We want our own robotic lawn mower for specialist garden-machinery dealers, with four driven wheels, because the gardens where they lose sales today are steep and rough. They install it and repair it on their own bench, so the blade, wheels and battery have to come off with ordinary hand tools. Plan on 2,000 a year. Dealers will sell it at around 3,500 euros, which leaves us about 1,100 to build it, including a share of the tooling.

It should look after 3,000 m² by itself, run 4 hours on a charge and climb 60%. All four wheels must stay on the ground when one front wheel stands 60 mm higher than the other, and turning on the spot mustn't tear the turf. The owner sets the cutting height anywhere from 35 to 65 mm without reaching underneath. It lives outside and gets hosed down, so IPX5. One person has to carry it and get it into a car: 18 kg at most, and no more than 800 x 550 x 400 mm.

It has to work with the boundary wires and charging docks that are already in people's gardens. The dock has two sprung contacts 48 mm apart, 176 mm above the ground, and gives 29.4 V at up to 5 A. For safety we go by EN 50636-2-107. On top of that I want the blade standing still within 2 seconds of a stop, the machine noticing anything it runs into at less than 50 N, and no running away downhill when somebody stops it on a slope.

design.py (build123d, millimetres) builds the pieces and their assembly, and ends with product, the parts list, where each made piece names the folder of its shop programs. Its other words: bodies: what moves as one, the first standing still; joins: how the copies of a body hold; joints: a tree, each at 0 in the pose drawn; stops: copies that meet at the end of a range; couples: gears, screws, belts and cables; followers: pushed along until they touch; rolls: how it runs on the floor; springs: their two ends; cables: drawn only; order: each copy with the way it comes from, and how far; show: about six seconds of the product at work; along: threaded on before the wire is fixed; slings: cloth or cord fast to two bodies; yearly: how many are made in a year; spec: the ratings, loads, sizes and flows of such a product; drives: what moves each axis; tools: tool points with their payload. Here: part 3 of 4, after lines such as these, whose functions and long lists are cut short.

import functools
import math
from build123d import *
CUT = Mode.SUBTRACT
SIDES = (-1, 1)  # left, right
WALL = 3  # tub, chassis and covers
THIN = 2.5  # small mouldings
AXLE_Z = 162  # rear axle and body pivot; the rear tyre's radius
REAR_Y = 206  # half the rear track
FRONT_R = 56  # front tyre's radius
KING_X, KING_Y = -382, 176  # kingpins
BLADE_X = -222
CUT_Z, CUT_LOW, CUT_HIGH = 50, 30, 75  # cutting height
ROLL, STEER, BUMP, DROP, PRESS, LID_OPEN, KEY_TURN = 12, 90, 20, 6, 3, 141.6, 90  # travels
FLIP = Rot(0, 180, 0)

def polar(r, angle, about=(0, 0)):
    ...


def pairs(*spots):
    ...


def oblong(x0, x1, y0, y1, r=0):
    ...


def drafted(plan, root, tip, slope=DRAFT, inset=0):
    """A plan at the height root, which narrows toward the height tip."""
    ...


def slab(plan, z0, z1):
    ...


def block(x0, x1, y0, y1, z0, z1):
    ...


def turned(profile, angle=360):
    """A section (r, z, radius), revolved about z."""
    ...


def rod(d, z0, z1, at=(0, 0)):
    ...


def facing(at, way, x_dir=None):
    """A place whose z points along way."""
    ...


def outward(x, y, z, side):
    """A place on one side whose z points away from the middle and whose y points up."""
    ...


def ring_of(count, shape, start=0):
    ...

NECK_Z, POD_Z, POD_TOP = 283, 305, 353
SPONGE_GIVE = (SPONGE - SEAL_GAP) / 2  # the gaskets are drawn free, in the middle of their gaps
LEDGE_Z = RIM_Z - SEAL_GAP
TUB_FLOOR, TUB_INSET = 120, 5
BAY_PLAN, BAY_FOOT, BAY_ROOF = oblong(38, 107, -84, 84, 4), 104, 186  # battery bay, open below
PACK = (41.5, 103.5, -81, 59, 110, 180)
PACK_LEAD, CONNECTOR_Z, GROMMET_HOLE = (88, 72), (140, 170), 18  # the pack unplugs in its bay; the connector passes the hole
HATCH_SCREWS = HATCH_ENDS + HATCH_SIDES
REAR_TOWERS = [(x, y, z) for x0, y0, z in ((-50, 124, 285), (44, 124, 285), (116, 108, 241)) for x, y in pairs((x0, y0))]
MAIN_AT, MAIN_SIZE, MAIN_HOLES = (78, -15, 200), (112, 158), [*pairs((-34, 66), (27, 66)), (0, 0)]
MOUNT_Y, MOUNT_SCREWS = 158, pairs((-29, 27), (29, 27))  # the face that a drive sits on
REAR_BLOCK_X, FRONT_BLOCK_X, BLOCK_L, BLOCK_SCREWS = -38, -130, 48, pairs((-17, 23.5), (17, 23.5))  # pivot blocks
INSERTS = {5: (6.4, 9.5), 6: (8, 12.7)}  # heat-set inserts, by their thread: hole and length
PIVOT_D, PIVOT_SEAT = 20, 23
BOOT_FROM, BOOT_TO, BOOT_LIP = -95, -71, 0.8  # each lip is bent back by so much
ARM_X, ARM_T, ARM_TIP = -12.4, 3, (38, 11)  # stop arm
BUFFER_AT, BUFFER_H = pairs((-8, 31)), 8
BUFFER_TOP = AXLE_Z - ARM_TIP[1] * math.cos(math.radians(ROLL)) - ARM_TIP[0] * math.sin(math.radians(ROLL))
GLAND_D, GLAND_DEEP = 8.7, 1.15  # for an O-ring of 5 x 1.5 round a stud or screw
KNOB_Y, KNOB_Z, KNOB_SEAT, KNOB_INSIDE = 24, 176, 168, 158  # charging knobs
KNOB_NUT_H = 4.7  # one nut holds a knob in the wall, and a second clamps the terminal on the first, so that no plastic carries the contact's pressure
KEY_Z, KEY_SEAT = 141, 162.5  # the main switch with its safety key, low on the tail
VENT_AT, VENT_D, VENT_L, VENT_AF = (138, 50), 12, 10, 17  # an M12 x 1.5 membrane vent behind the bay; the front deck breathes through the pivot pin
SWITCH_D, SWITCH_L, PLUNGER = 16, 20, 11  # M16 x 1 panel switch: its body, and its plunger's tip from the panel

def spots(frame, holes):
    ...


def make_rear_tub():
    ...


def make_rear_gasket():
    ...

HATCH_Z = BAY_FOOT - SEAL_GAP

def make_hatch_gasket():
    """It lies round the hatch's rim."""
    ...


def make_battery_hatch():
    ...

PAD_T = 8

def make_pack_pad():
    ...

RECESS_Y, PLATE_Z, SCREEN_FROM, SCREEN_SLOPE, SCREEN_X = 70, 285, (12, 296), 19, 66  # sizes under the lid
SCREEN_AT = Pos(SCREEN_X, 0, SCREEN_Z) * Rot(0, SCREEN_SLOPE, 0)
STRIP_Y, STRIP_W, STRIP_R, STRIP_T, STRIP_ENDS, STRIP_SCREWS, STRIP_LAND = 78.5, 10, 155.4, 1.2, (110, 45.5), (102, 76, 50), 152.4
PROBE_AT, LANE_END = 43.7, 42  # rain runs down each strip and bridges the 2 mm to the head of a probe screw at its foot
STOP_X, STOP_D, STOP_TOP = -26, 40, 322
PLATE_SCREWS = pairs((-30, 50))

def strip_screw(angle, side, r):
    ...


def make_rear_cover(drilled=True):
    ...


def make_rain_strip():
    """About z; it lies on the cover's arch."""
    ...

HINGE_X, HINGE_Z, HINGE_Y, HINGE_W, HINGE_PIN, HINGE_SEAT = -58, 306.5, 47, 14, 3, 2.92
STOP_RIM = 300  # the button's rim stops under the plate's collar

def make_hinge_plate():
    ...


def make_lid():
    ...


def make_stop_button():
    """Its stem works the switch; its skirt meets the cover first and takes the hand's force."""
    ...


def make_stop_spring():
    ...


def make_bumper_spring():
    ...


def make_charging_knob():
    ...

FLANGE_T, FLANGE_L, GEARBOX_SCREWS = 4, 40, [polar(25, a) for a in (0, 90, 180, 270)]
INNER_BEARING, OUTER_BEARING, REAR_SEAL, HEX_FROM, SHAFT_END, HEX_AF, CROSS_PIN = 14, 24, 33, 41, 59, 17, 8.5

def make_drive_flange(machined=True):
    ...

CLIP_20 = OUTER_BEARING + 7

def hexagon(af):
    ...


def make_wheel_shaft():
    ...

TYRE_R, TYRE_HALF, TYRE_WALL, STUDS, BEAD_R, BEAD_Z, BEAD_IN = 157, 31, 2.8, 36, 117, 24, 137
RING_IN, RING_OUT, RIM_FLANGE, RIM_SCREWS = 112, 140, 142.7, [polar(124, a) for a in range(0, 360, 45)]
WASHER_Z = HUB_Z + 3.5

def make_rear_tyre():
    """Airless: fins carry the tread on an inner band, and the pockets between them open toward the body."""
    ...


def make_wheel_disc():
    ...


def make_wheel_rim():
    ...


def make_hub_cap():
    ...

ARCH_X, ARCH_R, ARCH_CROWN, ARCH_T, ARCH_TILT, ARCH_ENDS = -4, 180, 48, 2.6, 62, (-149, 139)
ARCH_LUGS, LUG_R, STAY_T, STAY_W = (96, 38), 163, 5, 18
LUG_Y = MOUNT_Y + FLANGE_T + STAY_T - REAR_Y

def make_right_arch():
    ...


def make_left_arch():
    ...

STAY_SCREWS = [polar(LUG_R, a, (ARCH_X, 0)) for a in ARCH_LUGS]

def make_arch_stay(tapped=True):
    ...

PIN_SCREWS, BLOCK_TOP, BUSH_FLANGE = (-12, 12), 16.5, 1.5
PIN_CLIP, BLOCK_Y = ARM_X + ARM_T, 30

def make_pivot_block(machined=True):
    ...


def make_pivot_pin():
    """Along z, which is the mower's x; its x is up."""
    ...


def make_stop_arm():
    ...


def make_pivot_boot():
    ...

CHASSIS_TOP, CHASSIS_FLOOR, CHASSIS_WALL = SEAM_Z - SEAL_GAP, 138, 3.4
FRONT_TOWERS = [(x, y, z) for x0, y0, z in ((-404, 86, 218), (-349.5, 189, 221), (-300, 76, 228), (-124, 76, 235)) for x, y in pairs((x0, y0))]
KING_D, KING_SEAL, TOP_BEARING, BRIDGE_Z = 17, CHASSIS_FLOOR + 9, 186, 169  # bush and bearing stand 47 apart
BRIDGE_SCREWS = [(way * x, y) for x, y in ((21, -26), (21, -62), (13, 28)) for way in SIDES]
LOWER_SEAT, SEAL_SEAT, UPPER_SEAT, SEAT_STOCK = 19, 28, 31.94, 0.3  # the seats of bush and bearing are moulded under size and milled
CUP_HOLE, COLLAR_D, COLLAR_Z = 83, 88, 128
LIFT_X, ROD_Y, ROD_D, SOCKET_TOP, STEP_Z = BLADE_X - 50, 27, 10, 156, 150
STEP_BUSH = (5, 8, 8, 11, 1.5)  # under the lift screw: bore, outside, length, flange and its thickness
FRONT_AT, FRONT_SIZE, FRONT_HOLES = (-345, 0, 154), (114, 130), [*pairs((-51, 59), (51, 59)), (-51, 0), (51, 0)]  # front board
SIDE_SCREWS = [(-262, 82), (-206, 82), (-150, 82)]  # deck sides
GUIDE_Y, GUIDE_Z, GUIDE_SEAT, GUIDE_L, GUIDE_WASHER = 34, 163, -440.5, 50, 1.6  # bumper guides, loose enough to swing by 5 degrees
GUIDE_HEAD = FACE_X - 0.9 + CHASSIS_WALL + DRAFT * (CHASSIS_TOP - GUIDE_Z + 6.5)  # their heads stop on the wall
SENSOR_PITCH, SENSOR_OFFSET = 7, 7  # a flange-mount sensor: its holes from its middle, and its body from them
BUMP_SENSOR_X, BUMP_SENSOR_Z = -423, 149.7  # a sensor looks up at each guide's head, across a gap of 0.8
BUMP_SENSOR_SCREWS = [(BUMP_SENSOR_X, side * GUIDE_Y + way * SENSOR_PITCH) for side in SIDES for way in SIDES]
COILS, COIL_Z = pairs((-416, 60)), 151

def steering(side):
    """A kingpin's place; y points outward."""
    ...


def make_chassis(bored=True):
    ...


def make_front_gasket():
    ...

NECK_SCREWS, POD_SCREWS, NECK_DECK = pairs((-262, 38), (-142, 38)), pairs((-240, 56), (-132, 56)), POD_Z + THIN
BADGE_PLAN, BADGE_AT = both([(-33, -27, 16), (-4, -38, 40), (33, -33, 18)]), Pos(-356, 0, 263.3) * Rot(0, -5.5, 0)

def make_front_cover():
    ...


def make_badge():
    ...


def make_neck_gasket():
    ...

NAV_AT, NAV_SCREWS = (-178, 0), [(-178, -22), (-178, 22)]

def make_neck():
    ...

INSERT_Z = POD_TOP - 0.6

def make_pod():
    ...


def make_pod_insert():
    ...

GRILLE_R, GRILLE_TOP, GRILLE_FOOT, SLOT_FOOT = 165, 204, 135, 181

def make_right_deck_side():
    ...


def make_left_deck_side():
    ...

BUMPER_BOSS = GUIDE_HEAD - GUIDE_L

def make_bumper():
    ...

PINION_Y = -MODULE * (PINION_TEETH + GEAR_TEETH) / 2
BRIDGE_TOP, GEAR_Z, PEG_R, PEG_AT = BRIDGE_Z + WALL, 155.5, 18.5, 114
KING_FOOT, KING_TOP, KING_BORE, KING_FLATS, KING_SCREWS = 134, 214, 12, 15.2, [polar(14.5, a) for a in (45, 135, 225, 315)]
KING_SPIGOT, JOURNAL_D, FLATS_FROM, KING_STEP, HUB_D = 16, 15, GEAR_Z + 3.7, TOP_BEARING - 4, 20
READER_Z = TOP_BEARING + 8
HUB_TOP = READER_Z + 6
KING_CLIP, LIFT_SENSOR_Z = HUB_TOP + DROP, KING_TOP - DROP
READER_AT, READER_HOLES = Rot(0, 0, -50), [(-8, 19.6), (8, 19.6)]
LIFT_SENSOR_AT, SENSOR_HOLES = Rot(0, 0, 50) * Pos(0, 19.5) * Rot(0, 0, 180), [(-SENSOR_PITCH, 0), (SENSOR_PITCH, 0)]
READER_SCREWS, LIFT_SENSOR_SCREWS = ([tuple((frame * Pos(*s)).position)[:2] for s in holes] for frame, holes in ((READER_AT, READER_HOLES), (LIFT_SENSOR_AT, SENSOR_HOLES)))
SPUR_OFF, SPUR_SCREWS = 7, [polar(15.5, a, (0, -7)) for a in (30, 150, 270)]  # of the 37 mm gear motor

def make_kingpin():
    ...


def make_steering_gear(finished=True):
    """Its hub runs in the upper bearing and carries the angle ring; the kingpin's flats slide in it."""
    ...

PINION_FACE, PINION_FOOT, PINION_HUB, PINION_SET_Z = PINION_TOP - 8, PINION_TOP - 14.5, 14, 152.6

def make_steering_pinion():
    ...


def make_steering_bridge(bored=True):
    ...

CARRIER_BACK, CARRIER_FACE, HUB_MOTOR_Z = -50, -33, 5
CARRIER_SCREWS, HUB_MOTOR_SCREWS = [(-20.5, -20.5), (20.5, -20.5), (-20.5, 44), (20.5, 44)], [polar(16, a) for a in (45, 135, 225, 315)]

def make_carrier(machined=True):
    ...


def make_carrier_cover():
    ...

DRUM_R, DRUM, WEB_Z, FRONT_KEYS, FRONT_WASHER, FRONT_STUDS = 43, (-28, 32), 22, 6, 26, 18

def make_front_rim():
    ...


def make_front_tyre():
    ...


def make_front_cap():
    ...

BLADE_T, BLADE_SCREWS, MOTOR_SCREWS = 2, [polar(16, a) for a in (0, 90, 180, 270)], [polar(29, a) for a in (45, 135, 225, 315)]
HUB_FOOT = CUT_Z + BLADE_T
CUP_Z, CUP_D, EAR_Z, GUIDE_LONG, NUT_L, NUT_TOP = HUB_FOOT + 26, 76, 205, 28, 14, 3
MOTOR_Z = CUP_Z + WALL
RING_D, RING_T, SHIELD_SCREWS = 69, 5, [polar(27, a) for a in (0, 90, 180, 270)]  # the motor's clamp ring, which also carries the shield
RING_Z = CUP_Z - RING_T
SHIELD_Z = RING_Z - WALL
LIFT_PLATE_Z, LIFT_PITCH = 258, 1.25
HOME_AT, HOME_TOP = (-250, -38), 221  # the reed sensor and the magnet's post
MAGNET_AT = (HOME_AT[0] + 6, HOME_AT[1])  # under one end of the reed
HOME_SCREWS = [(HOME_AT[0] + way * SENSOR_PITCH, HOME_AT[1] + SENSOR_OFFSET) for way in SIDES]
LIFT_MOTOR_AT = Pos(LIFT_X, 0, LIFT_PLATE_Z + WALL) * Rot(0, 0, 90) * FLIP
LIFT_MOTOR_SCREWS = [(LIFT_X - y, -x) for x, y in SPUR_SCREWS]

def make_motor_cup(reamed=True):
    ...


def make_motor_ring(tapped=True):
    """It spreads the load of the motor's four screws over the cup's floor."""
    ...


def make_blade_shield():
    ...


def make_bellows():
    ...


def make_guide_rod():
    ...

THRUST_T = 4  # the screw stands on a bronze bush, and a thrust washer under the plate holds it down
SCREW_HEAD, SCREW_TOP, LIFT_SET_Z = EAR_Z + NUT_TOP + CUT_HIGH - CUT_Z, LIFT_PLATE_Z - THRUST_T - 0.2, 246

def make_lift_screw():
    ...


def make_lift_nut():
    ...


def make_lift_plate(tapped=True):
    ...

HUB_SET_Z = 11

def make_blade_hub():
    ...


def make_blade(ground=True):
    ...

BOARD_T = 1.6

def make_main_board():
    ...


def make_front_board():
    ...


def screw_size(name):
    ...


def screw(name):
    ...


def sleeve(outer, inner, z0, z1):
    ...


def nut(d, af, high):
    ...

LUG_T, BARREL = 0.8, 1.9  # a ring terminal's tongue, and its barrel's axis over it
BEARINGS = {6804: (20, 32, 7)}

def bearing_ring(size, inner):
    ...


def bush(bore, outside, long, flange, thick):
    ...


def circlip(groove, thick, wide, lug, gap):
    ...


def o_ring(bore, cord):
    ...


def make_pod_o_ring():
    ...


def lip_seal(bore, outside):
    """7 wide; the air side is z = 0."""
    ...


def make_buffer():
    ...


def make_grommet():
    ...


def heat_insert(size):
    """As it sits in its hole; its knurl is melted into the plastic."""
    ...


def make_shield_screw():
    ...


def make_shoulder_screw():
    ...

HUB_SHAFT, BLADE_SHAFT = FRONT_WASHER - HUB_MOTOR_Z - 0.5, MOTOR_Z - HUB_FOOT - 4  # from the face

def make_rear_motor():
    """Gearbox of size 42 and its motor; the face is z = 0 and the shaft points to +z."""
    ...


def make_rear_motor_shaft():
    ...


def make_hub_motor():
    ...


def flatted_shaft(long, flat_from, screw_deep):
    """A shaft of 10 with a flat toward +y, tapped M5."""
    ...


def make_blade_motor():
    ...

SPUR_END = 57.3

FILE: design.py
def make_spur_motor():
    """The 37 mm gear motor; its body lies toward -y of the shaft."""
    with BuildPart() as motor:
        add(Pos(0, -SPUR_OFF) * turned([(0, 0), (18.5, 0), (18.5, -26.5), (17.25, -26.5), (17.25, -SPUR_END, 2), (5, -SPUR_END), (5, -SPUR_END - 2.5), (0, -SPUR_END - 2.5)]))
        add([rod(12, 0, 6), *[block(x - 0.25, x + 0.25, -SPUR_OFF - 1.5, -SPUR_OFF + 1.5, -SPUR_END - 6, -SPUR_END) for x in (-11, 11)]])
        add([rod(6.06, -6, 6), *[rod(3, 0, -4, s) for s in SPUR_SCREWS]], mode=CUT)
    return motor.part


def make_spur_shaft():
    with BuildPart() as shaft:
        add(turned([(0, -5.9), (2.99, -5.9), (2.99, 20.5), (2.5, 21), (0, 21)]))
        add(block(-3, 3, 2.5, 4, 9, 21), mode=CUT)
    return shaft.part


def make_angle_reader():
    with BuildPart() as reader:
        add([slab(oblong(-12, 12, 16, 23.5, 2), 0, 2), slab(oblong(-4.8, 4.8, 15.5, 23.5, 1), 0, 6)])
        add([rod(3.1, 0, 2, s) for s in READER_HOLES], mode=CUT)
    return reader.part


def flange_sensor():
    """Its holes lie on x, and its body toward +y."""
    with BuildPart() as sensor:
        add([block(-11.5, 11.5, -3.5, 4, 0, 3), block(-11.5, 11.5, 3.5, 10.5, 0, 6)])
        add([rod(3.2, 0, 3, s) for s in SENSOR_HOLES], mode=CUT)
    return sensor.part


def make_switch():
    with BuildPart() as switch:
        add(turned([(3.03, 2), (9.5, 2, 0.5), (9.5, 0), (SWITCH_D / 2, 0), (SWITCH_D / 2, -SWITCH_L), (0, -SWITCH_L), (0, -15), (3.03, -15)]))
    return switch.part


def make_vent():
    """The membrane lies between its bore and the windows in its head."""
    with BuildPart() as vent:
        add([slab(hexagon(VENT_AF), 0, 7), rod(VENT_D, -VENT_L, 0)])
        add([rod(7, -VENT_L, 2), *ring_of(3, block(-VENT_AF, VENT_AF, -2, 2, 3, 5), 30)], mode=CUT)
    return vent.part


def make_safety_key():
    """The key of the main switch: a round head with a bar to turn it by."""
    with BuildPart() as key:
        add(turned([(0, -12), (3, -12), (3, 2.2), (10, 2.2), (10, 7, 2), (0, 7)]))
        add(drafted(oblong(-8, 8, -2, 2, 1.5), 6, 14))
    return key.part


def ring_terminal(d):
    """For a screw of d; its barrel points to +y."""
    with BuildPart() as terminal:
        add([rod(1.8 * d, 0, LUG_T), block(-1.2, 1.2, 0, d + 3, 0, LUG_T), facing((0, 0, BARREL), (0, 1, 0)) * rod(2 * BARREL - 0.2, d + 2, d + 9)])
        add(rod(d + 0.2, 0, LUG_T), mode=CUT)
    return terminal.part


def make_pack_connector():
    with BuildPart() as connector:
        add(slab(oblong(-8, 8, -5, 5, 3), *CONNECTOR_Z))
    return connector.part


def make_bellows_tie():
    r = COLLAR_D / 2 + 1.4
    with BuildPart() as tie:
        add([turned(oblong(r, r + 1.3, 0, 4.8)), block(r + 0.5, r + 6, -3.5, 3.5, -0.6, 6.6)])
    return tie.part


def make_wire_coil():
    with BuildPart() as bobbin:
        add(turned([(1.6, 0), (9, 0), (9, 2), (8, 2), (8, 18), (9, 18), (9, 20), (4, 20), (4, 2), (1.6, 2)]))
    return bobbin.part


def make_battery_pack():
    x0, x1, y0, y1, z0, z1 = PACK
    with BuildPart() as pack:
        Box(x1 - x0, y1 - y0, z1 - z0, align=(Align.CENTER, Align.CENTER, Align.MIN))
        fillet(pack.edges().filter_by(Axis.Z), 8)
    return pack.part


def make_touchscreen():
    with BuildPart() as screen:
        add([slab(oblong(-46, 46, -62.5, 62.5, 5), 0, 2), block(-34, 34, -53, 53, -8, 0)])
    return screen.part


def make_navigation_module():
    with BuildPart() as module:
        add([slab(oblong(-22, 22, -27, 27, 3), 0, 1.6), slab(oblong(-17, 8, -12.5, 12.5, 2), 1.6, 7), block(10, 20, -14, 14, 1.6, 4.5)])
        add([rod(3.2, 0, 2, (0, y)) for _, y in NAV_SCREWS], mode=CUT)
    return module.part


# ---------------------------------------------------------------- where everything sits

UP, DOWN, FORE, AFT = (0, 0, 1), (0, 0, -1), (-1, 0, 0), (1, 0, 0)
HERE = [Location()]
DRIVES = [outward(0, MOUNT_Y, AXLE_Z, side) for side in SIDES]
WHEELS = [outward(0, REAR_Y, AXLE_Z, side) for side in SIDES]
ARCHES = [Pos(ARCH_X, side * REAR_Y, AXLE_Z) * Rot(0, 90 - ARCH_TILT, 0) for side in SIDES]
KINGS = [steering(side) for side in SIDES]
HUBS = [outward(KING_X, KING_Y, FRONT_R, side) for side in SIDES]
GUIDES = [facing((0, side * GUIDE_Y, GUIDE_Z), AFT) for side in SIDES]
STOP_AT, KEY_AT = Pos(STOP_X, 0, PLATE_Z), facing((KEY_SEAT, 0, KEY_Z), AFT)
KNOBS = [facing((KNOB_SEAT, side * KNOB_Y, KNOB_Z), AFT) for side in SIDES]
KNOB_LUGS = [facing((KNOB_INSIDE - 0.1 - KNOB_NUT_H, side * KNOB_Y, KNOB_Z), FORE, (0, -1, 0)) for side in SIDES]
LUG_ANGLES = (STRIP_SCREWS[-1], PROBE_AT)
STRIP_LUGS = [strip_screw(a, side, STRIP_LAND - 0.03) * FLIP * Rot(0, 0, 90 - side * 90) for a in LUG_ANGLES for side in SIDES]
PIVOT = facing((0, 0, AXLE_Z), AFT, UP)
SPINDLE = Pos(BLADE_X, 0)
BLADE_MOTOR_AT = SPINDLE * Pos(0, 0, MOTOR_Z) * FLIP
STEER_MOTOR_AT = Pos(0, PINION_Y, BRIDGE_TOP) * FLIP
PACK_AT = ((PACK[0] + PACK[1]) / 2, (PACK[2] + PACK[3]) / 2)
BLOCKS = [(REAR_BLOCK_X, 0), (FRONT_BLOCK_X, 0)]
RODS = pairs((LIFT_X, ROD_Y))


def on(frames, z=0, holes=((0, 0),), turn=Location()):
    """Places at height z over holes, in each of the frames."""
    return [frame * Pos(x, y, z) * turn for frame in frames for x, y in holes]

def places():
    """The places of each piece's copies; left comes before right."""
    stays = [Pos(0, side * (MOUNT_Y + FLANGE_T + STAY_T / 2) + STAY_T / 2, AXLE_Z) * Rot(90, 0, 0) for side in SIDES]
    rear_bearings = [f * Pos(0, 0, z) for f in DRIVES for z in (INNER_BEARING, OUTER_BEARING)]
    block_screws = [s for at in BLOCKS for s in spots(at, BLOCK_SCREWS)]
    return {
        "Rear tub": HERE, "Rear cover": HERE, "Battery hatch": HERE, "Hinge plate": HERE, "Lid": HERE, "Chassis": HERE, "Front cover": HERE, "Neck": HERE, "Pod": HERE,
        "Left deck side": HERE, "Right deck side": HERE, "Bumper": HERE, "Motor cup": HERE,
        "Rear gasket": on(HERE, LEDGE_Z - SPONGE_GIVE), "Hatch gasket": on(HERE, HATCH_Z - SPONGE_GIVE), "Front gasket": on(HERE, CHASSIS_TOP - SPONGE_GIVE), "Neck gasket": on(HERE, NECK_Z),
        "Rear cover screw": [Pos(x, y, z - WALL) * FLIP for x, y, z in REAR_TOWERS], "Front cover screw": [Pos(x, y, z - WALL) * FLIP for x, y, z in FRONT_TOWERS],
        "Battery pack": on(HERE, PACK[4], [PACK_AT]), "Pack pad": on(HERE, BAY_ROOF - PAD_T, [PACK_AT]), "Grommet": on(HERE, BAY_ROOF + WALL, [PACK_LEAD]),
        "Pack connector": [Pos(*PACK_LEAD)], "Hatch screw": on(HERE, HATCH_Z - WALL, HATCH_SCREWS, FLIP),
        "Main board": [Pos(*MAIN_AT)], "Front board": [Pos(*FRONT_AT)], "Main board screw": on([Pos(*MAIN_AT)], BOARD_T, MAIN_HOLES), "Front board screw": on([Pos(*FRONT_AT)], BOARD_T, FRONT_HOLES),
        "Charging knob": KNOBS, "Knob terminal": KNOB_LUGS, "Knob nut": on(KNOB_LUGS, -KNOB_NUT_H) + on(KNOB_LUGS, LUG_T),
        "Stud O-ring": on(KNOBS, -GLAND_DEEP / 2) + on([SPINDLE], MOTOR_Z - GLAND_DEEP / 2, MOTOR_SCREWS),
        "Touchscreen": [SCREEN_AT], "Plate screw": on(HERE, PLATE_Z + THIN, PLATE_SCREWS),
        "Hinge pin": [outward(HINGE_X, HINGE_Y - 12, HINGE_Z, side) for side in SIDES],
        "Stop button": [Pos(STOP_X, 0)], "Stop spring": [Pos(STOP_X, 0, PLATE_Z)],
        "Rain strip": [Pos(0, side * STRIP_Y, AXLE_Z) * Rot(90, 0, 0) * Rot(0, 0, STRIP_ENDS[1]) for side in SIDES],
        "Strip screw": [strip_screw(a, side, STRIP_R + STRIP_T) for side in SIDES for a in STRIP_SCREWS], "Strip terminal": STRIP_LUGS,
        "Probe screw": [strip_screw(PROBE_AT, side, STRIP_R) for side in SIDES],
        "Strip nut": [strip_screw(a, side, STRIP_LAND - 0.03 - LUG_T * (a in LUG_ANGLES)) * FLIP for side in SIDES for a in (*STRIP_SCREWS, PROBE_AT)],
        "Switch": [STOP_AT], "Switch plunger": [STOP_AT], "Main switch": [KEY_AT], "Safety key": [KEY_AT], "Switch nut": on([STOP_AT], -WALL, turn=FLIP) + [facing((KNOB_INSIDE - 0.1, 0, KEY_Z), FORE)],
        "Vent": on(HERE, TUB_FLOOR, [VENT_AT], FLIP), "Vent nut": on(HERE, TUB_FLOOR + WALL, [VENT_AT]),
        "Magnet": [Pos(*MAGNET_AT, HOME_TOP - 3)], "Reed sensor": [Pos(HOME_AT[0], HOME_AT[1] + SENSOR_OFFSET, LIFT_PLATE_Z) * Rot(180, 0, 0)],
        "Bumper sensor": [Pos(BUMP_SENSOR_X, side * GUIDE_Y, BUMP_SENSOR_Z) * Rot(0, 0, 90) for side in SIDES], "Lift sensor": on(KINGS, LIFT_SENSOR_Z, turn=LIFT_SENSOR_AT),
        "Sensor screw": on(HERE, COIL_Z + 2, COILS) + on(KINGS, READER_Z + 2, READER_SCREWS) + on(HERE, NECK_DECK + 1.6, NAV_SCREWS) + on(KINGS, LIFT_SENSOR_Z + 3, LIFT_SENSOR_SCREWS) + on(HERE, BUMP_SENSOR_Z + 3, BUMP_SENSOR_SCREWS),
        "Home screw": on(HERE, LIFT_PLATE_Z - 3, HOME_SCREWS, FLIP), "Wire coil": on(HERE, COIL_Z, COILS),
        # rear drives and wheels
        "Drive flange": DRIVES, "Rear motor": DRIVES, "Rear motor shaft": DRIVES, "Wheel shaft": DRIVES, "Flange O-ring": on(DRIVES, 0.4),
        "Cross pin": [f * facing((-11, 0, CROSS_PIN), AFT) for f in DRIVES], "Wheel bearing inner ring": rear_bearings, "Wheel bearing outer ring": rear_bearings,
        "Circlip 20": [*on(DRIVES, CLIP_20 + 0.05), PIVOT * Pos(0, 0, PIN_CLIP + 0.05) * Rot(0, 0, 90)], "Lip seal": on(DRIVES, FLANGE_L - 0.4, turn=FLIP),
        "Gearbox screw": on(DRIVES, FLANGE_T, GEARBOX_SCREWS), "Mount screw": on(DRIVES, FLANGE_T + STAY_T, MOUNT_SCREWS),
        "Arch stay": stays, "Left arch": ARCHES[:1], "Right arch": ARCHES[1:],
        "Arch screw": [outward(x, REAR_Y + LUG_Y + 4.05, AXLE_Z + z, side) for side in SIDES for x, z in STAY_SCREWS],
        "Wheel disc": WHEELS, "Wheel rim": WHEELS, "Rear tyre": WHEELS, "Hub cap": WHEELS, "Rim screw": on(WHEELS, BEAD_Z + THIN, RIM_SCREWS),
        "Wheel washer": on(WHEELS, WASHER_Z), "Wheel screw": on(WHEELS, WASHER_Z + 1.5),
        # body pivot
        "Pivot block": on(HERE, AXLE_Z, BLOCKS), "Block insert": on(HERE, AXLE_Z, block_screws), "Block screw": on(HERE, AXLE_Z + 4, block_screws),
        "Pivot bush": [facing((REAR_BLOCK_X + way * BLOCK_L / 2, 0, AXLE_Z), (way, 0, 0)) for way in SIDES], "Pivot pin": [PIVOT], "Pivot boot": on([PIVOT], BOOT_FROM - BOOT_LIP),
        "Pin screw": on(HERE, AXLE_Z + BLOCK_TOP, [(FRONT_BLOCK_X + x, 0) for x in PIN_SCREWS]), "Stop arm": [facing((ARM_X, 0, AXLE_Z), AFT)],
        "Buffer": on(HERE, BUFFER_TOP - BUFFER_H, BUFFER_AT), "Buffer screw": on(HERE, BUFFER_TOP - BUFFER_H + 2.2, BUFFER_AT),
        # front deck
        "Badge": [BADGE_AT], "Pod O-ring": HERE, "Pod insert": on(HERE, INSERT_Z), "Navigation module": [Pos(*NAV_AT, NECK_DECK)],
        "Neck screw": on(HERE, NECK_Z - WALL, NECK_SCREWS, FLIP), "Pod screw": on(HERE, POD_Z - 0.07, POD_SCREWS, FLIP), "Side screw": on(HERE, GRILLE_FOOT, [(x, side * y) for side in SIDES for x, y in SIDE_SCREWS], FLIP),
        "Guide O-ring": on(GUIDES, GUIDE_SEAT + 1.25), "Guide washer": on(GUIDES, GUIDE_SEAT - GUIDE_WASHER), "Bumper spring": on(GUIDES, BUMPER_BOSS), "Bumper insert": on(GUIDES, BUMPER_BOSS), "Shoulder screw": on(GUIDES, GUIDE_HEAD),
        # steering and front wheels
        "Kingpin": KINGS, "Steering gear": KINGS, "Steering bridge": KINGS, "Steering pinion": on(KINGS, 0, [(0, PINION_Y)]),
        "Pinion set screw": [f * facing((0, PINION_Y + 6.5, PINION_SET_Z), (0, 1, 0)) for f in KINGS], "Kingpin bung": on(KINGS, KING_FOOT + 3),
        "Kingpin bush": on(KINGS, CHASSIS_FLOOR, turn=FLIP), "Kingpin seal": on(KINGS, KING_SEAL), "Upper bearing inner ring": on(KINGS, TOP_BEARING), "Upper bearing outer ring": on(KINGS, TOP_BEARING),
        "Circlip 15": on(KINGS, KING_CLIP + 0.05), "Angle ring": on(KINGS, READER_Z), "Angle reader": on(KINGS, READER_Z, turn=READER_AT),
        "Steering motor": [f * STEER_MOTOR_AT for f in KINGS], "Steering motor shaft": [f * STEER_MOTOR_AT for f in KINGS],
        "Motor screw": on(KINGS, BRIDGE_Z, spots((0, PINION_Y), SPUR_SCREWS), FLIP) + on(HERE, LIFT_PLATE_Z, LIFT_MOTOR_SCREWS, FLIP),
        "Bridge screw": on(KINGS, BRIDGE_TOP, BRIDGE_SCREWS), "Kingpin screw": on(KINGS, KING_FOOT + 2.96, KING_SCREWS),
        "Carrier": HUBS, "Carrier cover": HUBS, "Front rim": HUBS, "Front tyre": HUBS, "Front cap": HUBS, "Hub motor": on(HUBS, HUB_MOTOR_Z), "Hub motor shaft": on(HUBS, HUB_MOTOR_Z),
        "Hub motor screw": on(HUBS, HUB_MOTOR_Z + THIN, HUB_MOTOR_SCREWS), "Carrier screw": on(HUBS, CARRIER_BACK - THIN, CARRIER_SCREWS, FLIP),
        "Front washer": on(HUBS, FRONT_WASHER), "Front wheel screw": on(HUBS, FRONT_WASHER + 1.5),
        # cutter and lift
        "Guide rod": on(HERE, 0, RODS), "Rod screw": on(HERE, CHASSIS_FLOOR, RODS, FLIP) + on(HERE, LIFT_PLATE_Z + WALL, RODS),
        "Guide bush": on(HERE, EAR_Z, RODS) + on(HERE, EAR_Z - GUIDE_LONG, RODS, FLIP), "Lift nut": [Pos(LIFT_X, 0, EAR_Z - NUT_L)], "Lift screw": [Pos(LIFT_X, 0)], "Lift plate": on(HERE, LIFT_PLATE_Z),
        "Step bush": [Pos(LIFT_X, 0, STEP_Z - STEP_BUSH[4])], "Thrust washer": [Pos(LIFT_X, 0, SCREW_TOP + 0.1)], "Circlip 12": [Pos(LIFT_X, 0, EAR_Z + 0.05)],
        "Lift motor": [LIFT_MOTOR_AT], "Lift motor shaft": [LIFT_MOTOR_AT], "Lift set screw": [facing((LIFT_X - 7.5, 0, LIFT_SET_Z), FORE)],
        "Blade motor": [BLADE_MOTOR_AT], "Blade motor shaft": [BLADE_MOTOR_AT * Rot(0, 0, 45)], "Motor O-ring": on([SPINDLE], MOTOR_Z + 0.65), "Bellows": [SPINDLE], "Bellows tie": on([SPINDLE], COLLAR_Z + 1), "Blade shield": [SPINDLE],
        "Motor ring": on([SPINDLE], RING_Z), "Blade motor screw": on([SPINDLE], RING_Z, MOTOR_SCREWS, FLIP),
        "Shield screw": on([SPINDLE], SHIELD_Z, SHIELD_SCREWS, FLIP), "Blade hub": on([SPINDLE], HUB_FOOT), "Blade": on([SPINDLE], CUT_Z),
        "Hub set screw": [SPINDLE * facing((*polar(12, 45), HUB_FOOT + HUB_SET_Z), (*polar(1, 45), 0))], "Hub screw": on([SPINDLE], CUT_Z + 0.2, turn=FLIP), "Blade screw": on([SPINDLE], CUT_Z, BLADE_SCREWS, FLIP),
    }


AT = places()
FASTENERS = {
    "Rear cover screw": "TAPPING 4.2x16", "Front cover screw": "TAPPING 4.2x16", "Hatch screw": "TAPPING 4.2x16", "Block screw": "ISO4762 M5x12", "Side screw": "TAPPING 4.2x16", "Bridge screw": "TAPPING 4.2x16",
    "Main board screw": "TAPPING 2.9x9.5", "Front board screw": "TAPPING 2.9x9.5", "Sensor screw": "TAPPING 2.9x9.5", "Buffer screw": "TAPPING 2.9x9.5", "Plate screw": "TAPPING 3.5x13", "Neck screw": "TAPPING 3.5x13", "Pod screw": "TAPPING 3.5x16",
    "Rim screw": "TAPPING 3.5x16", "Mount screw": "TAPPING 4.8x19", "Strip screw": "ISO7380 M3x8", "Probe screw": "ISO7380 M3x8", "Home screw": "ISO7380 M3x6", "Motor screw": "ISO7380 M3x6", "Hub motor screw": "ISO7380 M3x8", "Carrier screw": "ISO7380 M3x8",
    "Gearbox screw": "ISO4762 M4x10", "Arch screw": "ISO7380 M4x8", "Wheel screw": "ISO7380 M8x16", "Pin screw": "ISO4762 M5x10", "Kingpin screw": "ISO10642 M3x8", "Front wheel screw": "ISO7380 M5x12",
    "Rod screw": "ISO7380 M5x12", "Blade motor screw": "ISO7380 M5x16", "Hub screw": "ISO7380 M5x16", "Blade screw": "ISO7380 M5x8", "Lift set screw": "ISO4026 M4x5", "Pinion set screw": "ISO4026 M4x4", "Hub set screw": "ISO4026 M5x8",
}


def copies(name, shape=None):
    shape = shape or screw(FASTENERS[name])
    return [place * shape for place in AT[name]]


if __name__ == "__main__":
    assembly = Compound(children=[
        *copies("Rear tub", make_rear_tub()),  # Rear tub
        *copies("Rear cover", make_rear_cover()),  # Rear cover
        *copies("Battery hatch", make_battery_hatch()),  # Battery hatch
        *copies("Hinge plate", make_hinge_plate()),  # Hinge plate
        *copies("Lid", make_lid()),  # Lid
        *copies("Chassis", make_chassis()),  # Chassis
        *copies("Front cover", make_front_cover()),  # Front cover
        *copies("Neck", make_neck()),  # Neck
        *copies("Pod", make_pod()),  # Pod
        *copies("Left deck side", make_left_deck_side()),  # Left deck side
        *copies("Right deck side", make_right_deck_side()),  # Right deck side
        *copies("Bumper", make_bumper()),  # Bumper
        *copies("Motor cup", make_motor_cup()),  # Motor cup
        *copies("Rear gasket", make_rear_gasket()),  # Rear gasket
        *copies("Hatch gasket", make_hatch_gasket()),  # Hatch gasket
        *copies("Front gasket", make_front_gasket()),  # Front gasket
        *copies("Neck gasket", make_neck_gasket()),  # Neck gasket
        *copies("Rear cover screw"),  # Rear cover screw
        *copies("Front cover screw"),  # Front cover screw
        *copies("Battery pack", make_battery_pack()),  # Battery pack
        *copies("Pack pad", make_pack_pad()),  # Pack pad
        *copies("Grommet", make_grommet()),  # Grommet
        *copies("Pack connector", make_pack_connector()),  # Pack connector
        *copies("Hatch screw"),  # Hatch screw
        *copies("Main board", make_main_board()),  # Main board
        *copies("Front board", make_front_board()),  # Front board
        *copies("Main board screw"),  # Main board screw
        *copies("Front board screw"),  # Front board screw
        *copies("Charging knob", make_charging_knob()),  # Charging knob
        *copies("Knob terminal", ring_terminal(5)),  # Knob terminal
        *copies("Knob nut", nut(5, 8, KNOB_NUT_H)),  # Knob nut
        *copies("Stud O-ring", o_ring(5, 1.5)),  # Stud O-ring
        *copies("Vent", make_vent()),  # Vent
        *copies("Vent nut", nut(VENT_D, VENT_AF, 5)),  # Vent nut
        *copies("Touchscreen", make_touchscreen()),  # Touchscreen
        *copies("Plate screw"),  # Plate screw
        *copies("Hinge pin", sleeve(HINGE_PIN, 0, 0, 24)),  # Hinge pin
        *copies("Stop button", make_stop_button()),  # Stop button
        *copies("Stop spring", make_stop_spring()),  # Stop spring
        *copies("Rain strip", make_rain_strip()),  # Rain strip
        *copies("Strip screw"),  # Strip screw
        *copies("Probe screw"),  # Probe screw
        *copies("Strip terminal", ring_terminal(3)),  # Strip terminal
        *copies("Strip nut", nut(3, 5.5, 2.4)),  # Strip nut
        *copies("Switch", make_switch()),  # Switch
        *copies("Switch plunger", sleeve(6, 0, -6, PLUNGER)),  # Switch plunger
        *copies("Main switch", make_switch()),  # Main switch
        *copies("Safety key", make_safety_key()),  # Safety key
        *copies("Switch nut", nut(SWITCH_D, 19, 3)),  # Switch nut
        *copies("Magnet", sleeve(6, 0, 0, 3)),  # Magnet
        *copies("Reed sensor", flange_sensor()),  # Reed sensor
        *copies("Bumper sensor", flange_sensor()),  # Bumper sensor
        *copies("Lift sensor", flange_sensor()),  # Lift sensor
        *copies("Sensor screw"),  # Sensor screw
        *copies("Home screw"),  # Home screw
        *copies("Wire coil", make_wire_coil()),  # Wire coil
        *copies("Drive flange", make_drive_flange()),  # Drive flange
        *copies("Rear motor", make_rear_motor()),  # Rear motor
        *copies("Rear motor shaft", make_rear_motor_shaft()),  # Rear motor shaft
        *copies("Wheel shaft", make_wheel_shaft()),  # Wheel shaft
        *copies("Flange O-ring", o_ring(59, 1.5)),  # Flange O-ring
        *copies("Cross pin", sleeve(4, 0, 0, 22)),  # Cross pin
        *copies("Wheel bearing inner ring", bearing_ring(6804, True)),  # Wheel bearing inner ring
        *copies("Wheel bearing outer ring", bearing_ring(6804, False)),  # Wheel bearing outer ring
        *copies("Circlip 20", circlip(19, 1.2, 2.6, 4, 3.6)),  # Circlip 20
        *copies("Lip seal", lip_seal(20, 35)),  # Lip seal
        *copies("Gearbox screw"),  # Gearbox screw
        *copies("Mount screw"),  # Mount screw
        *copies("Arch stay", make_arch_stay()),  # Arch stay
        *copies("Left arch", make_left_arch()),  # Left arch
        *copies("Right arch", make_right_arch()),  # Right arch
        *copies("Arch screw"),  # Arch screw
        *copies("Wheel disc", make_wheel_disc()),  # Wheel disc
        *copies("Wheel rim", make_wheel_rim()),  # Wheel rim
        *copies("Rear tyre", make_rear_tyre()),  # Rear tyre
        *copies("Hub cap", make_hub_cap()),  # Hub cap
        *copies("Rim screw"),  # Rim screw
        *copies("Wheel washer", sleeve(40, 8.4, 0, 1.5)),  # Wheel washer
        *copies("Wheel screw"),  # Wheel screw
        *copies("Pivot block", make_pivot_block()),  # Pivot block
        *copies("Block insert", heat_insert(5)),  # Block insert
        *copies("Block screw"),  # Block screw
        *copies("Pivot bush", bush(PIVOT_D, PIVOT_SEAT, 16.5, 30, BUSH_FLANGE)),  # Pivot bush
        *copies("Pivot pin", make_pivot_pin()),  # Pivot pin
        *copies("Pivot boot", make_pivot_boot()),  # Pivot boot
        *copies("Pin screw"),  # Pin screw
        *copies("Stop arm", make_stop_arm()),  # Stop arm
        *copies("Buffer", make_buffer()),  # Buffer
        *copies("Buffer screw"),  # Buffer screw
        *copies("Badge", make_badge()),  # Badge
        *copies("Pod O-ring", make_pod_o_ring()),  # Pod O-ring
        *copies("Pod insert", make_pod_insert()),  # Pod insert
        *copies("Navigation module", make_navigation_module()),  # Navigation module
        *copies("Neck screw"),  # Neck screw
        *copies("Pod screw"),  # Pod screw
        *copies("Side screw"),  # Side screw
        *copies("Guide O-ring", o_ring(7.5, 2)),  # Guide O-ring
        *copies("Guide washer", sleeve(16, 8.4, 0, GUIDE_WASHER)),  # Guide washer
        *copies("Bumper spring", make_bumper_spring()),  # Bumper spring
        *copies("Bumper insert", heat_insert(6)),  # Bumper insert
        *copies("Shoulder screw", make_shoulder_screw()),  # Shoulder screw
        *copies("Kingpin", make_kingpin()),  # Kingpin
        *copies("Steering gear", make_steering_gear()),  # Steering gear
        *copies("Steering bridge", make_steering_bridge()),  # Steering bridge
        *copies("Steering pinion", make_steering_pinion()),  # Steering pinion
        *copies("Pinion set screw"),  # Pinion set screw
        *copies("Kingpin bung", sleeve(KING_BORE + 0.95, 4, 0, 8)),  # Kingpin bung
        *copies("Kingpin bush", bush(KING_D, LOWER_SEAT, KING_SEAL - CHASSIS_FLOOR, 25, 1)),  # Kingpin bush
        *copies("Kingpin seal", lip_seal(KING_D, SEAL_SEAT)),  # Kingpin seal
        *copies("Upper bearing inner ring", bearing_ring(6804, True)),  # Upper bearing inner ring
        *copies("Upper bearing outer ring", bearing_ring(6804, False)),  # Upper bearing outer ring
        *copies("Circlip 15", circlip(14.3, 1, 2.2, 3.6, 3.3)),  # Circlip 15
        *copies("Angle ring", sleeve(30, HUB_D + 0.1, 0, HUB_TOP - READER_Z)),  # Angle ring
        *copies("Angle reader", make_angle_reader()),  # Angle reader
        *copies("Steering motor", make_spur_motor()),  # Steering motor
        *copies("Steering motor shaft", make_spur_shaft()),  # Steering motor shaft
        *copies("Motor screw"),  # Motor screw
        *copies("Bridge screw"),  # Bridge screw
        *copies("Kingpin screw"),  # Kingpin screw
        *copies("Carrier", make_carrier()),  # Carrier
        *copies("Carrier cover", make_carrier_cover()),  # Carrier cover
        *copies("Front rim", make_front_rim()),  # Front rim
        *copies("Front tyre", make_front_tyre()),  # Front tyre
        *copies("Front cap", make_front_cap()),  # Front cap
        *copies("Hub motor", make_hub_motor()),  # Hub motor
        *copies("Hub motor shaft", flatted_shaft(HUB_SHAFT, 12 - HUB_MOTOR_Z, 13)),  # Hub motor shaft
        *copies("Hub motor screw"),  # Hub motor screw
        *copies("Carrier screw"),  # Carrier screw
        *copies("Front washer", sleeve(25, 5.3, 0, 1.5)),  # Front washer
        *copies("Front wheel screw"),  # Front wheel screw
        *copies("Guide rod", make_guide_rod()),  # Guide rod
        *copies("Rod screw"),  # Rod screw
        *copies("Guide bush", bush(ROD_D, 12, 10, 18, 1)),  # Guide bush
        *copies("Lift nut", make_lift_nut()),  # Lift nut
        *copies("Circlip 12", circlip(11.5, 1, 1.8, 3.3, 3)),  # Circlip 12
        *copies("Step bush", bush(*STEP_BUSH)),  # Step bush
        *copies("Thrust washer", sleeve(20, 12.2, 0, THRUST_T)),  # Thrust washer
        *copies("Lift screw", make_lift_screw()),  # Lift screw
        *copies("Lift plate", make_lift_plate()),  # Lift plate
        *copies("Lift motor", make_spur_motor()),  # Lift motor
        *copies("Lift motor shaft", make_spur_shaft()),  # Lift motor shaft
        *copies("Lift set screw"),  # Lift set screw
        *copies("Blade motor", make_blade_motor()),  # Blade motor
        *copies("Blade motor shaft", flatted_shaft(BLADE_SHAFT, 8, 13)),  # Blade motor shaft
        *copies("Motor O-ring", o_ring(43, 2.5)),  # Motor O-ring
        *copies("Motor ring", make_motor_ring()),  # Motor ring
        *copies("Blade motor screw"),  # Blade motor screw
        *copies("Bellows", make_bellows()),  # Bellows
        *copies("Bellows tie", make_bellows_tie()),  # Bellows tie
        *copies("Blade shield", make_blade_shield()),  # Blade shield
        *copies("Shield screw", make_shield_screw()),  # Shield screw
        *copies("Blade hub", make_blade_hub()),  # Blade hub
        *copies("Blade", make_blade()),  # Blade
        *copies("Hub set screw"),  # Hub set screw
        *copies("Hub screw"),  # Hub screw
        *copies("Blade screw"),  # Blade screw
    ])


# ---------------------------------------------------------------- product


def each(*names):
    return [f"{name}-{k + 1}" for name in names for k in range(len(AT[name]))]


def some(name, *numbers):
    return [f"{name}-{k}" for k in numbers]


def side_of(k, *names):
    """The copies on the left (1) or the right (2)."""
    return [copy for name in names for half in [len(AT[name]) // 2] for copy in each(name)[(k - 1) * half:k * half]]


def put(what, way=None, travel=30):
    return {"put": [what] if isinstance(what, str) else what, **({"from": list(way), "travel": travel} if way else {})}


def group(name, *steps):
    return {"group": name, "steps": list(steps)}


def thread(d, pitch, a, b, male=False):
    return {"male": male, "d": d, "pitch": pitch, "from": list(a), "to": list(b)}


def tapped(d, pitch, holes, z0, z1):
    return [thread(d, pitch, (*s, z0), (*s, z1)) for s in holes]


def made(name, material, finish, **more):
    return {name: {"folder": name.lower().replace(" ", "_"), "material": material, "finish": finish, **more}}


def bought(name, what, material, finish, grams, **more):
    return {name: {"bought": what, "material": material, "finish": finish, "grams": grams, **more}}


def sealing_screw(size):
    """A screw of a standard size with an O-ring in a groove under its head."""
    kind, d, long = screw_size(size)
    forming = kind == "TAPPING"
    what = f"thread-forming pan head screw {d:g} x {long:g}" if forming else f"{'socket' if kind == 'ISO4762' else 'button'} head screw M{d:g} x {long:g}"
    pitch = round(-0.45 * d, 2) if forming else {3: 0.5, 4: 0.7, 5: 0.8}[d]
    return {"bought": f"sealing {what}, with an O-ring under its head", "material": "stainless steel 304", "finish": STEEL, "grams": round(0.006 * d * d * (long + 2 * d), 1),
            "threads": [thread(d, pitch, (0, 0, 0), (0, 0, -long), True)]}


def sealed_bearing(name, size, grams):
    what = "ball bearing {}-2RS, {} x {} x {}".format(size, *BEARINGS[size])
    return bought(f"{name} bearing inner ring", what, "steel", "steel", round(0.35 * grams, 1)) | bought(f"{name} bearing outer ring", what, "steel", "steel", round(0.65 * grams, 1))


def motor(name, what, grams, shaft_grams, holes, shaft_holes=()):
    return bought(name, what, "steel", "zinc steel", grams, threads=holes) | bought(name + " shaft", what, "steel", "steel", shaft_grams, threads=list(shaft_holes))


WHITE, BLACK, GREEN, GREY, TAN, RUBBER, STEEL = "#f4f2ee plastic", "#1a1e20 plastic", "#162426 plastic", "#686c72 plastic", "#c59a7c plastic", "black rubber", "stainless steel"
SEALED = ("Rear cover screw", "Front cover screw", "Gearbox screw", "Strip screw", "Probe screw", "Rod screw", "Pod screw")  # their holes lead into a housing
SWITCH = "plunger switch M16, changeover, switches after 1 mm, travel 8, 3 N, 2 A, IP67, with panel seal and leads"
MAIN_SWITCH = "key switch M16, off and on with detents at 90 degrees, key free when off, 30 V 2 A, IP67, with panel seal and leads"
SPONGE_BLACK = "black foam"

PIECES = {
    **made("Rear tub", "PP-GF30", BLACK), **made("Rear cover", "ASA", WHITE), **made("Battery hatch", "PP-GF30", BLACK), **made("Hinge plate", "ASA", BLACK), **made("Lid", "ASA", TAN),
    **made("Stop button", "PC", "#d8281e plastic"), **made("Stop spring", "stainless steel 304", STEEL), **made("Rain strip", "stainless steel 304", STEEL), **made("Charging knob", "stainless steel 303", STEEL),
    **made("Rear gasket", "foam", SPONGE_BLACK), **made("Hatch gasket", "foam", SPONGE_BLACK), **made("Front gasket", "foam", SPONGE_BLACK), **made("Neck gasket", "foam", SPONGE_BLACK), **made("Pack pad", "foam", "dark grey foam"),
    **made("Main board", "FR4", "green plastic"), **made("Front board", "FR4", "green plastic"),
    **made("Drive flange", "aluminium A380", "aluminium"), **made("Wheel shaft", "stainless steel 303", STEEL), **made("Arch stay", "aluminium 5052-H32", "aluminium"),
    **made("Left arch", "PA6-GF30", GREY), **made("Right arch", "PA6-GF30", GREY), **made("Wheel disc", "PA6-GF30", GREEN), **made("Wheel rim", "PA6-GF30", GREEN), **made("Rear tyre", "rubber EPDM", RUBBER), **made("Hub cap", "PP", GREEN),
    **made("Pivot block", "aluminium A380", "aluminium"), **made("Pivot pin", "stainless steel 303", STEEL), **made("Stop arm", "stainless steel 304", STEEL), **made("Pivot boot", "rubber EPDM", RUBBER),
    **made("Chassis", "PP-GF30", GREEN), **made("Front cover", "ASA", WHITE), **made("Badge", "ASA", "#cfd0d2 plastic"), **made("Neck", "ASA", BLACK), **made("Pod", "ASA", WHITE), **made("Pod insert", "ASA", TAN),
    **made("Left deck side", "PP-GF30", GREEN), **made("Right deck side", "PP-GF30", GREEN), **made("Bumper", "ASA", "#33373b plastic"), **made("Bumper spring", "stainless steel 304", STEEL),
    **made("Kingpin", "stainless steel 303", STEEL), **made("Steering gear", "PA6-GF30", "#e4dcc4 plastic"), **made("Steering pinion", "steel C45", "steel"), **made("Steering bridge", "PA6-GF30", BLACK),
    **made("Carrier", "aluminium A380", "black paint"), **made("Carrier cover", "PP-GF30", BLACK), **made("Front rim", "PA6-GF30", GREEN), **made("Front tyre", "rubber EPDM", RUBBER), **made("Front cap", "PP", GREEN),
    **made("Motor cup", "PA6-GF30", BLACK), **made("Blade shield", "PP", BLACK), **made("Bellows", "rubber EPDM", RUBBER), **made("Guide rod", "stainless steel 303", STEEL),
    **made("Lift screw", "stainless steel 303", STEEL, threads=[thread(8, LIFT_PITCH, (0, 0, STEP_Z), (0, 0, SCREW_HEAD - 3), True)]), **made("Lift nut", "brass C360", "brass", threads=tapped(8, LIFT_PITCH, [(0, 0)], -2, NUT_L + NUT_TOP)),
    **made("Lift plate", "aluminium 5052-H32", "aluminium"), **made("Motor ring", "aluminium 5052-H32", "aluminium"), **made("Blade hub", "aluminium 6061-T6", "aluminium"), **made("Blade", "stainless steel 420", STEEL),
    # Every machine screw and nut goes in with thread-locking compound, which the standard names don't say
    **{name: sealing_screw(size) if name in SEALED else {"bought": size, "finish": STEEL} for name, size in FASTENERS.items()},
    **sealed_bearing("Wheel", 6804, 18), **sealed_bearing("Upper", 6804, 18),
    "Knob nut": {"bought": "ISO4032 M5"}, "Strip nut": {"bought": "ISO4032 M3"}, "Cross pin": {"bought": "ISO2338 4x22"}, "Magnet": {"bought": "MAGNET 6x3"},
    "Flange O-ring": {"bought": "ORING 59x1.5"}, "Motor O-ring": {"bought": "ORING 43x2.5"}, "Stud O-ring": {"bought": "ORING 5x1.5"}, "Guide O-ring": {"bought": "ORING 7.5x2"},
    "Guide washer": {"bought": "ISO7089 M8", "finish": STEEL},
    **bought("Bumper insert", "heat-set insert M6, 12.7 long, 8.7 over the knurl, for a hole of 8", "brass", "brass", 2.2, threads=tapped(6, 1, [(0, 0)], 0, -INSERTS[6][1])),
    **bought("Block insert", "heat-set insert M5, 9.5 long, 7.1 over the knurl, for a hole of 6.4", "brass", "brass", 0.95, threads=tapped(5, 0.8, [(0, 0)], 0, -INSERTS[5][1])),
    **bought("Shield screw", "button head screw M4 x 8 with a captive washer of 12, stainless", "stainless steel 304", STEEL, 2, threads=[thread(4, 0.7, (0, 0, 0), (0, 0, -7), True)]),
    **motor("Rear motor", "brushless planetary gear motor 42 mm, 24 V 40 W, 150:1, 31 rpm, 7 N m, Hall sensors", 800, 20, tapped(4, 0.7, GEARBOX_SCREWS, 0, -7)),
    **motor("Hub motor", "flat brushless planetary gear motor 41 mm, 24 V 15 W, 50:1, 85 rpm, 1.2 N m, Hall sensors, sealed IP65", 270, 16, tapped(3, 0.5, HUB_MOTOR_SCREWS, 0, -7), tapped(5, 0.8, [(0, 0)], HUB_SHAFT, HUB_SHAFT - 13)),
    **motor("Blade motor", "brushless motor 57 mm, 24 V 70 W, 3000 rpm, 0.22 N m, Hall sensors, sealed shaft", 800, 20, tapped(5, 0.8, MOTOR_SCREWS, 0, -10), tapped(5, 0.8, [(0, 0)], BLADE_SHAFT, BLADE_SHAFT - 13)),

    **motor("Steering motor", "gear motor 37 mm, 24 V, 35 rpm, 0.7 N m", 163, 7, tapped(3, 0.5, SPUR_SCREWS, 0, -4)),
    **motor("Lift motor", "gear motor 37 mm, 24 V, 100 rpm, 0.35 N m, with a two-wire reed pulse counter", 160, 7, tapped(3, 0.5, SPUR_SCREWS, 0, -4)),
    **bought("Battery pack", "lithium-ion battery pack 25.9 V 10.5 Ah, 7S3P 18650, with protection board and thermistor", "plastic", "blue plastic", 1200),
    **bought("Touchscreen", "touchscreen module 4.3 inch, 5 V 1 W, with adhesive sealing border", "glass", "black glass", 95),
    **bought("Navigation module", "GNSS, cellular and Bluetooth module with patch aerial, 5 V 1 W", "FR4", "green plastic", 28),
    **bought("Angle ring", "absolute magnetic ring encoder 30, bore 20, 12 bit, 5 V", "steel", "blackened steel", 14), **bought("Angle reader", "absolute magnetic ring encoder 30, bore 20, 12 bit, 5 V", "plastic", BLACK, 3),
    **bought("Reed sensor", "reed sensor, flange mount 23 x 14 x 6, normally open, 0.5 A", "plastic", BLACK, 3), **bought("Wire coil", "ferrite pick-up coil 18 x 20, 100 mH", "copper", "copper", 16),
    **bought("Bumper sensor", "inductive proximity sensor, flange mount 23 x 14 x 6, face on top, 2.5 mm, 5 to 30 V, NPN, normally open", "plastic", BLACK, 4),
    **bought("Lift sensor", "inductive proximity sensor, flange mount 23 x 14 x 6, face in front, 4 mm, 5 to 30 V, NPN, normally open", "plastic", BLACK, 4),
    **bought("Kingpin seal", "rotary shaft seal 17 x 28 x 7, type A, nbr", "rubber", RUBBER, 6),
    **bought("Lip seal", "rotary shaft seal 20 x 35 x 7, type A, nbr", "rubber", RUBBER, 10), **bought("Grommet", "slit push-in cable bush with a barb, EPDM, bore 5, for a hole of 18 in a wall of 3", "rubber", RUBBER, 2.3),
    **bought("Buffer", "screw-on bump stop, 15 across, 8 high, 65 Shore A", "rubber", RUBBER, 1.6),
    **bought("Circlip 20", "shaft circlip DIN 471 20 x 1.2, groove 19 x 1.3", "spring steel", "blackened spring steel", 1.3, flexible=True), **bought("Circlip 15", "shaft circlip DIN 471 15 x 1, groove 14.3 x 1.1", "spring steel", "blackened spring steel", 0.7, flexible=True),
    **bought("Circlip 12", "shaft circlip DIN 471 12 x 1, groove 11.5 x 1.1", "spring steel", "blackened spring steel", 0.5, flexible=True),
    **bought("Kingpin bush", "flanged plain bush 17 x 19 x 9, flange 25, plastic", "filled pa6 with solid lubricant", "dark grey plastic", 1.1),
    **bought("Step bush", "flanged plain bush 5 x 8 x 8, flange 11, sintered bronze, oiled", "sintered bronze", "bronze", 2.1), **bought("Thrust washer", "thrust washer 12 x 20 x 4, sintered bronze, oiled", "sintered bronze", "bronze", 5.4),
    **bought("Pivot bush", "flanged plain bush 20 x 23 x 16.5, flange 30, plastic", "filled pa6 with solid lubricant", "dark grey plastic", 3),
    **bought("Guide bush", "flanged plain bush 10 x 12 x 10, flange 18, plastic", "filled pa6 with solid lubricant", "dark grey plastic", 0.7),
    **bought("Switch", SWITCH, "plastic", BLACK, 7, threads=[thread(SWITCH_D, 1, (0, 0, 0), (0, 0, -12), True)]), **bought("Switch plunger", SWITCH, "plastic", BLACK, 1),
    **bought("Main switch", MAIN_SWITCH, "plastic", BLACK, 12, threads=[thread(SWITCH_D, 1, (0, 0, 0), (0, 0, -12), True)]), **bought("Safety key", MAIN_SWITCH, "plastic", "#2f6fb5 plastic", 3),
    **bought("Switch nut", "panel nut M16 x 1, 19 across flats, 3 high", "brass", "brass", 2.8, threads=tapped(SWITCH_D, 1, [(0, 0)], 0, 3)),
    **bought("Vent", "screw-in membrane vent M12 x 1.5, 4 L/min at 7 kPa, IP68, with a sealing O-ring under its head", "PA6", BLACK, 2.5, threads=[thread(VENT_D, 1.5, (0, 0, 0), (0, 0, -VENT_L), True)]),
    **bought("Vent nut", "lock nut M12 x 1.5, 17 across flats, 5 high", "PA6", BLACK, 0.8, threads=tapped(VENT_D, 1.5, [(0, 0)], 0, 5)),
    **bought("Knob terminal", "crimp ring terminal M5", "copper", "zinc steel", 0.8), **bought("Strip terminal", "crimp ring terminal M3", "copper", "zinc steel", 0.5),
    **bought("Pack connector", "keyed in-line battery plug and socket, mated, 2 poles of 30 A and 2 signal poles", "plastic", "yellow plastic", 9),
    **bought("Pod O-ring", "O-ring 175 x 2, EPDM, stretched round the kerb", "rubber", RUBBER, 2),
    **bought("Kingpin bung", "slit cable sealing insert, EPDM, for a cable of 4 in a bore of 12", "rubber", RUBBER, 1.1), **bought("Bellows tie", "cable tie 4.8 x 370, for bundles to 102, cut to length", "PA6", BLACK, 2.3, flexible=True),
    **bought("Wheel washer", "large or penny washer M8, 40 x 1.5, zinc steel", "zinc steel", "zinc steel", 14), **bought("Front washer", "large or penny washer M5, 25 x 1.5, zinc steel", "zinc steel", "zinc steel", 5.5),
    **bought("Hinge pin", "knurled pin for plastics, 3 x 24, stainless", "stainless steel 304", STEEL, 1.3),
    **bought("Shoulder screw", "shoulder screw 8 x 50, M6, ISO 7379, stainless", "stainless steel 304", STEEL, 27, threads=[thread(6, 1, (0, 0, -GUIDE_L), (0, 0, -GUIDE_L - 11), True)]),
}

HANDS = ((1, "left", -1), (2, "right", 1))
BODIES = {
    "rear": [],
    "front": [*each("Chassis", "Front cover", "Front gasket", "Front cover screw", "Badge", "Neck", "Pod", "Pod insert", "Navigation module", "Neck screw", "Pod O-ring", "Pod screw", "Left deck side", "Right deck side", "Side screw",
                    "Front board", "Front board screw", "Wire coil", "Home screw", "Pivot pin", "Pivot boot", "Pin screw", "Stop arm", "Guide O-ring", "Guide washer", "Bumper spring", "Steering bridge", "Kingpin bush", "Kingpin seal", "Upper bearing outer ring", "Angle reader",
                    "Steering motor", "Motor screw", "Bridge screw", "Guide rod", "Rod screw", "Lift plate", "Lift motor", "Bellows", "Bellows tie", "Neck gasket", "Reed sensor", "Bumper sensor", "Lift sensor", "Sensor screw", "Step bush", "Thrust washer"),
              "Circlip 20-3", "Pivot block-2", *some("Block insert", 5, 6, 7, 8), *some("Block screw", 5, 6, 7, 8)],
    "bumper": each("Bumper", "Bumper insert", "Shoulder screw"),
    "carriage": [*each("Motor cup", "Guide bush", "Lift nut", "Circlip 12", "Blade motor", "Motor O-ring", "Motor ring", "Blade motor screw", "Blade shield", "Shield screw", "Magnet"), *each("Stud O-ring")[2:]],
    "lift screw": each("Lift screw", "Lift motor shaft", "Lift set screw"),
    "blade": each("Blade", "Blade hub", "Blade motor shaft", "Hub set screw", "Hub screw", "Blade screw"),
    "lid": ["Lid-1"], "stop button": ["Stop button-1"], "stop plunger": ["Switch plunger-1"], "safety key": ["Safety key-1"],
}
JOINTS = [
    {"name": "body roll", "type": "hinge", "on": "rear", "moves": "front", "at": [REAR_BLOCK_X, 0, AXLE_Z], "axis": AFT, "range": [-ROLL, ROLL], "holds_by": "load", "lifted": True},  # uneven ground swings it, all four wheels down
    {"name": "cutting height", "type": "slide", "on": "front", "moves": "carriage", "at": [LIFT_X, 0, EAR_Z], "axis": UP, "range": [CUT_LOW - CUT_Z, CUT_HIGH - CUT_Z]},
    {"name": "lift screw", "type": "hinge", "on": "front", "moves": "lift screw", "at": [LIFT_X, 0, LIFT_SET_Z], "axis": UP},
    {"name": "blade", "type": "hinge", "on": "carriage", "moves": "blade", "at": [BLADE_X, 0, MOTOR_Z], "axis": DOWN},
    # A knock on a corner also swings the bumper about the far guide; the near guide's head leaves its sensor after 5 mm
    {"name": "bumper", "type": "slide", "on": "front", "moves": "bumper", "at": [GUIDE_SEAT, 0, GUIDE_Z], "axis": AFT, "range": [0, BUMP]},
    {"name": "lid", "type": "hinge", "on": "rear", "moves": "lid", "at": [HINGE_X, 0, HINGE_Z], "axis": [0, -1, 0], "range": [0, LID_OPEN], "holds_by": "hand"},
    {"name": "stop button", "type": "slide", "on": "rear", "moves": "stop button", "at": [STOP_X, 0, STOP_RIM], "axis": DOWN, "range": [0, PRESS]},
    {"name": "stop plunger", "type": "slide", "on": "rear", "moves": "stop plunger", "at": [STOP_X, 0, PLATE_Z], "axis": DOWN, "range": [0, PRESS]},
    {"name": "safety key", "type": "hinge", "on": "rear", "moves": "safety key", "at": [KEY_SEAT, 0, KEY_Z], "axis": AFT, "range": [0, KEY_TURN], "holds_by": ["Main switch-1", "Safety key-1"]},
]
FOLLOWERS = [{"joint": "stop plunger", "between": ["Switch plunger-1", "Stop button-1"], "toward": -1}]
MOTORS = [
    {"joint": "blade", "by": ["Blade motor-1", "Blade motor shaft-1"], "rated": 0.22, "peak": 0.35, "speed": 18000},
    {"joint": "cutting height", "by": ["Lift motor-1", "Lift motor shaft-1"], "rated": 250, "peak": 500, "speed": 2},
]
COUPLES = [{"follows": "lift screw", "drive": "cutting height", "ratio": -360 / LIFT_PITCH, "between": ["Lift screw-1", "Lift nut-1"]}]
JOINS = [
    ["Touchscreen-1", "Rear cover-1", "glue"], ["Badge-1", "Front cover-1", "glue"], ["Pod insert-1", "Pod-1", "glue"], ["Pack pad-1", "Battery pack-1", "glue"],
    ["Front gasket-1", "Front cover-1", "glue"], ["Neck gasket-1", "Front cover-1", "glue"], ["Rear gasket-1", "Rear cover-1", "glue"],  # self-adhesive
    *[[insert, "Rear tub-1" if n < 4 else "Chassis-1", "press"] for n, insert in enumerate(each("Block insert"))],  # knurled, and melted in
    ["Step bush-1", "Chassis-1", "press"], ["Magnet-1", "Motor cup-1", "glue"], ["Bellows tie-1", "Bellows-1", "clamp"], ["Grommet-1", "Rear tub-1", "snap"], ["Pivot boot-1", "Pivot pin-1", "press"],
    ["Lift nut-1", "Motor cup-1", "press"], ["Bellows-1", "Chassis-1", "press"], *[[b, "Motor cup-1", "press"] for b in each("Guide bush")], *[[b, "Pivot block-1", "press"] for b in each("Pivot bush")],
]
REAR_DRIVES, FRONT_MODULES, TOWERS, FRONT_WHEELS, REAR_WHEELS, DROP_STOPS = [], [], [], [], [], []
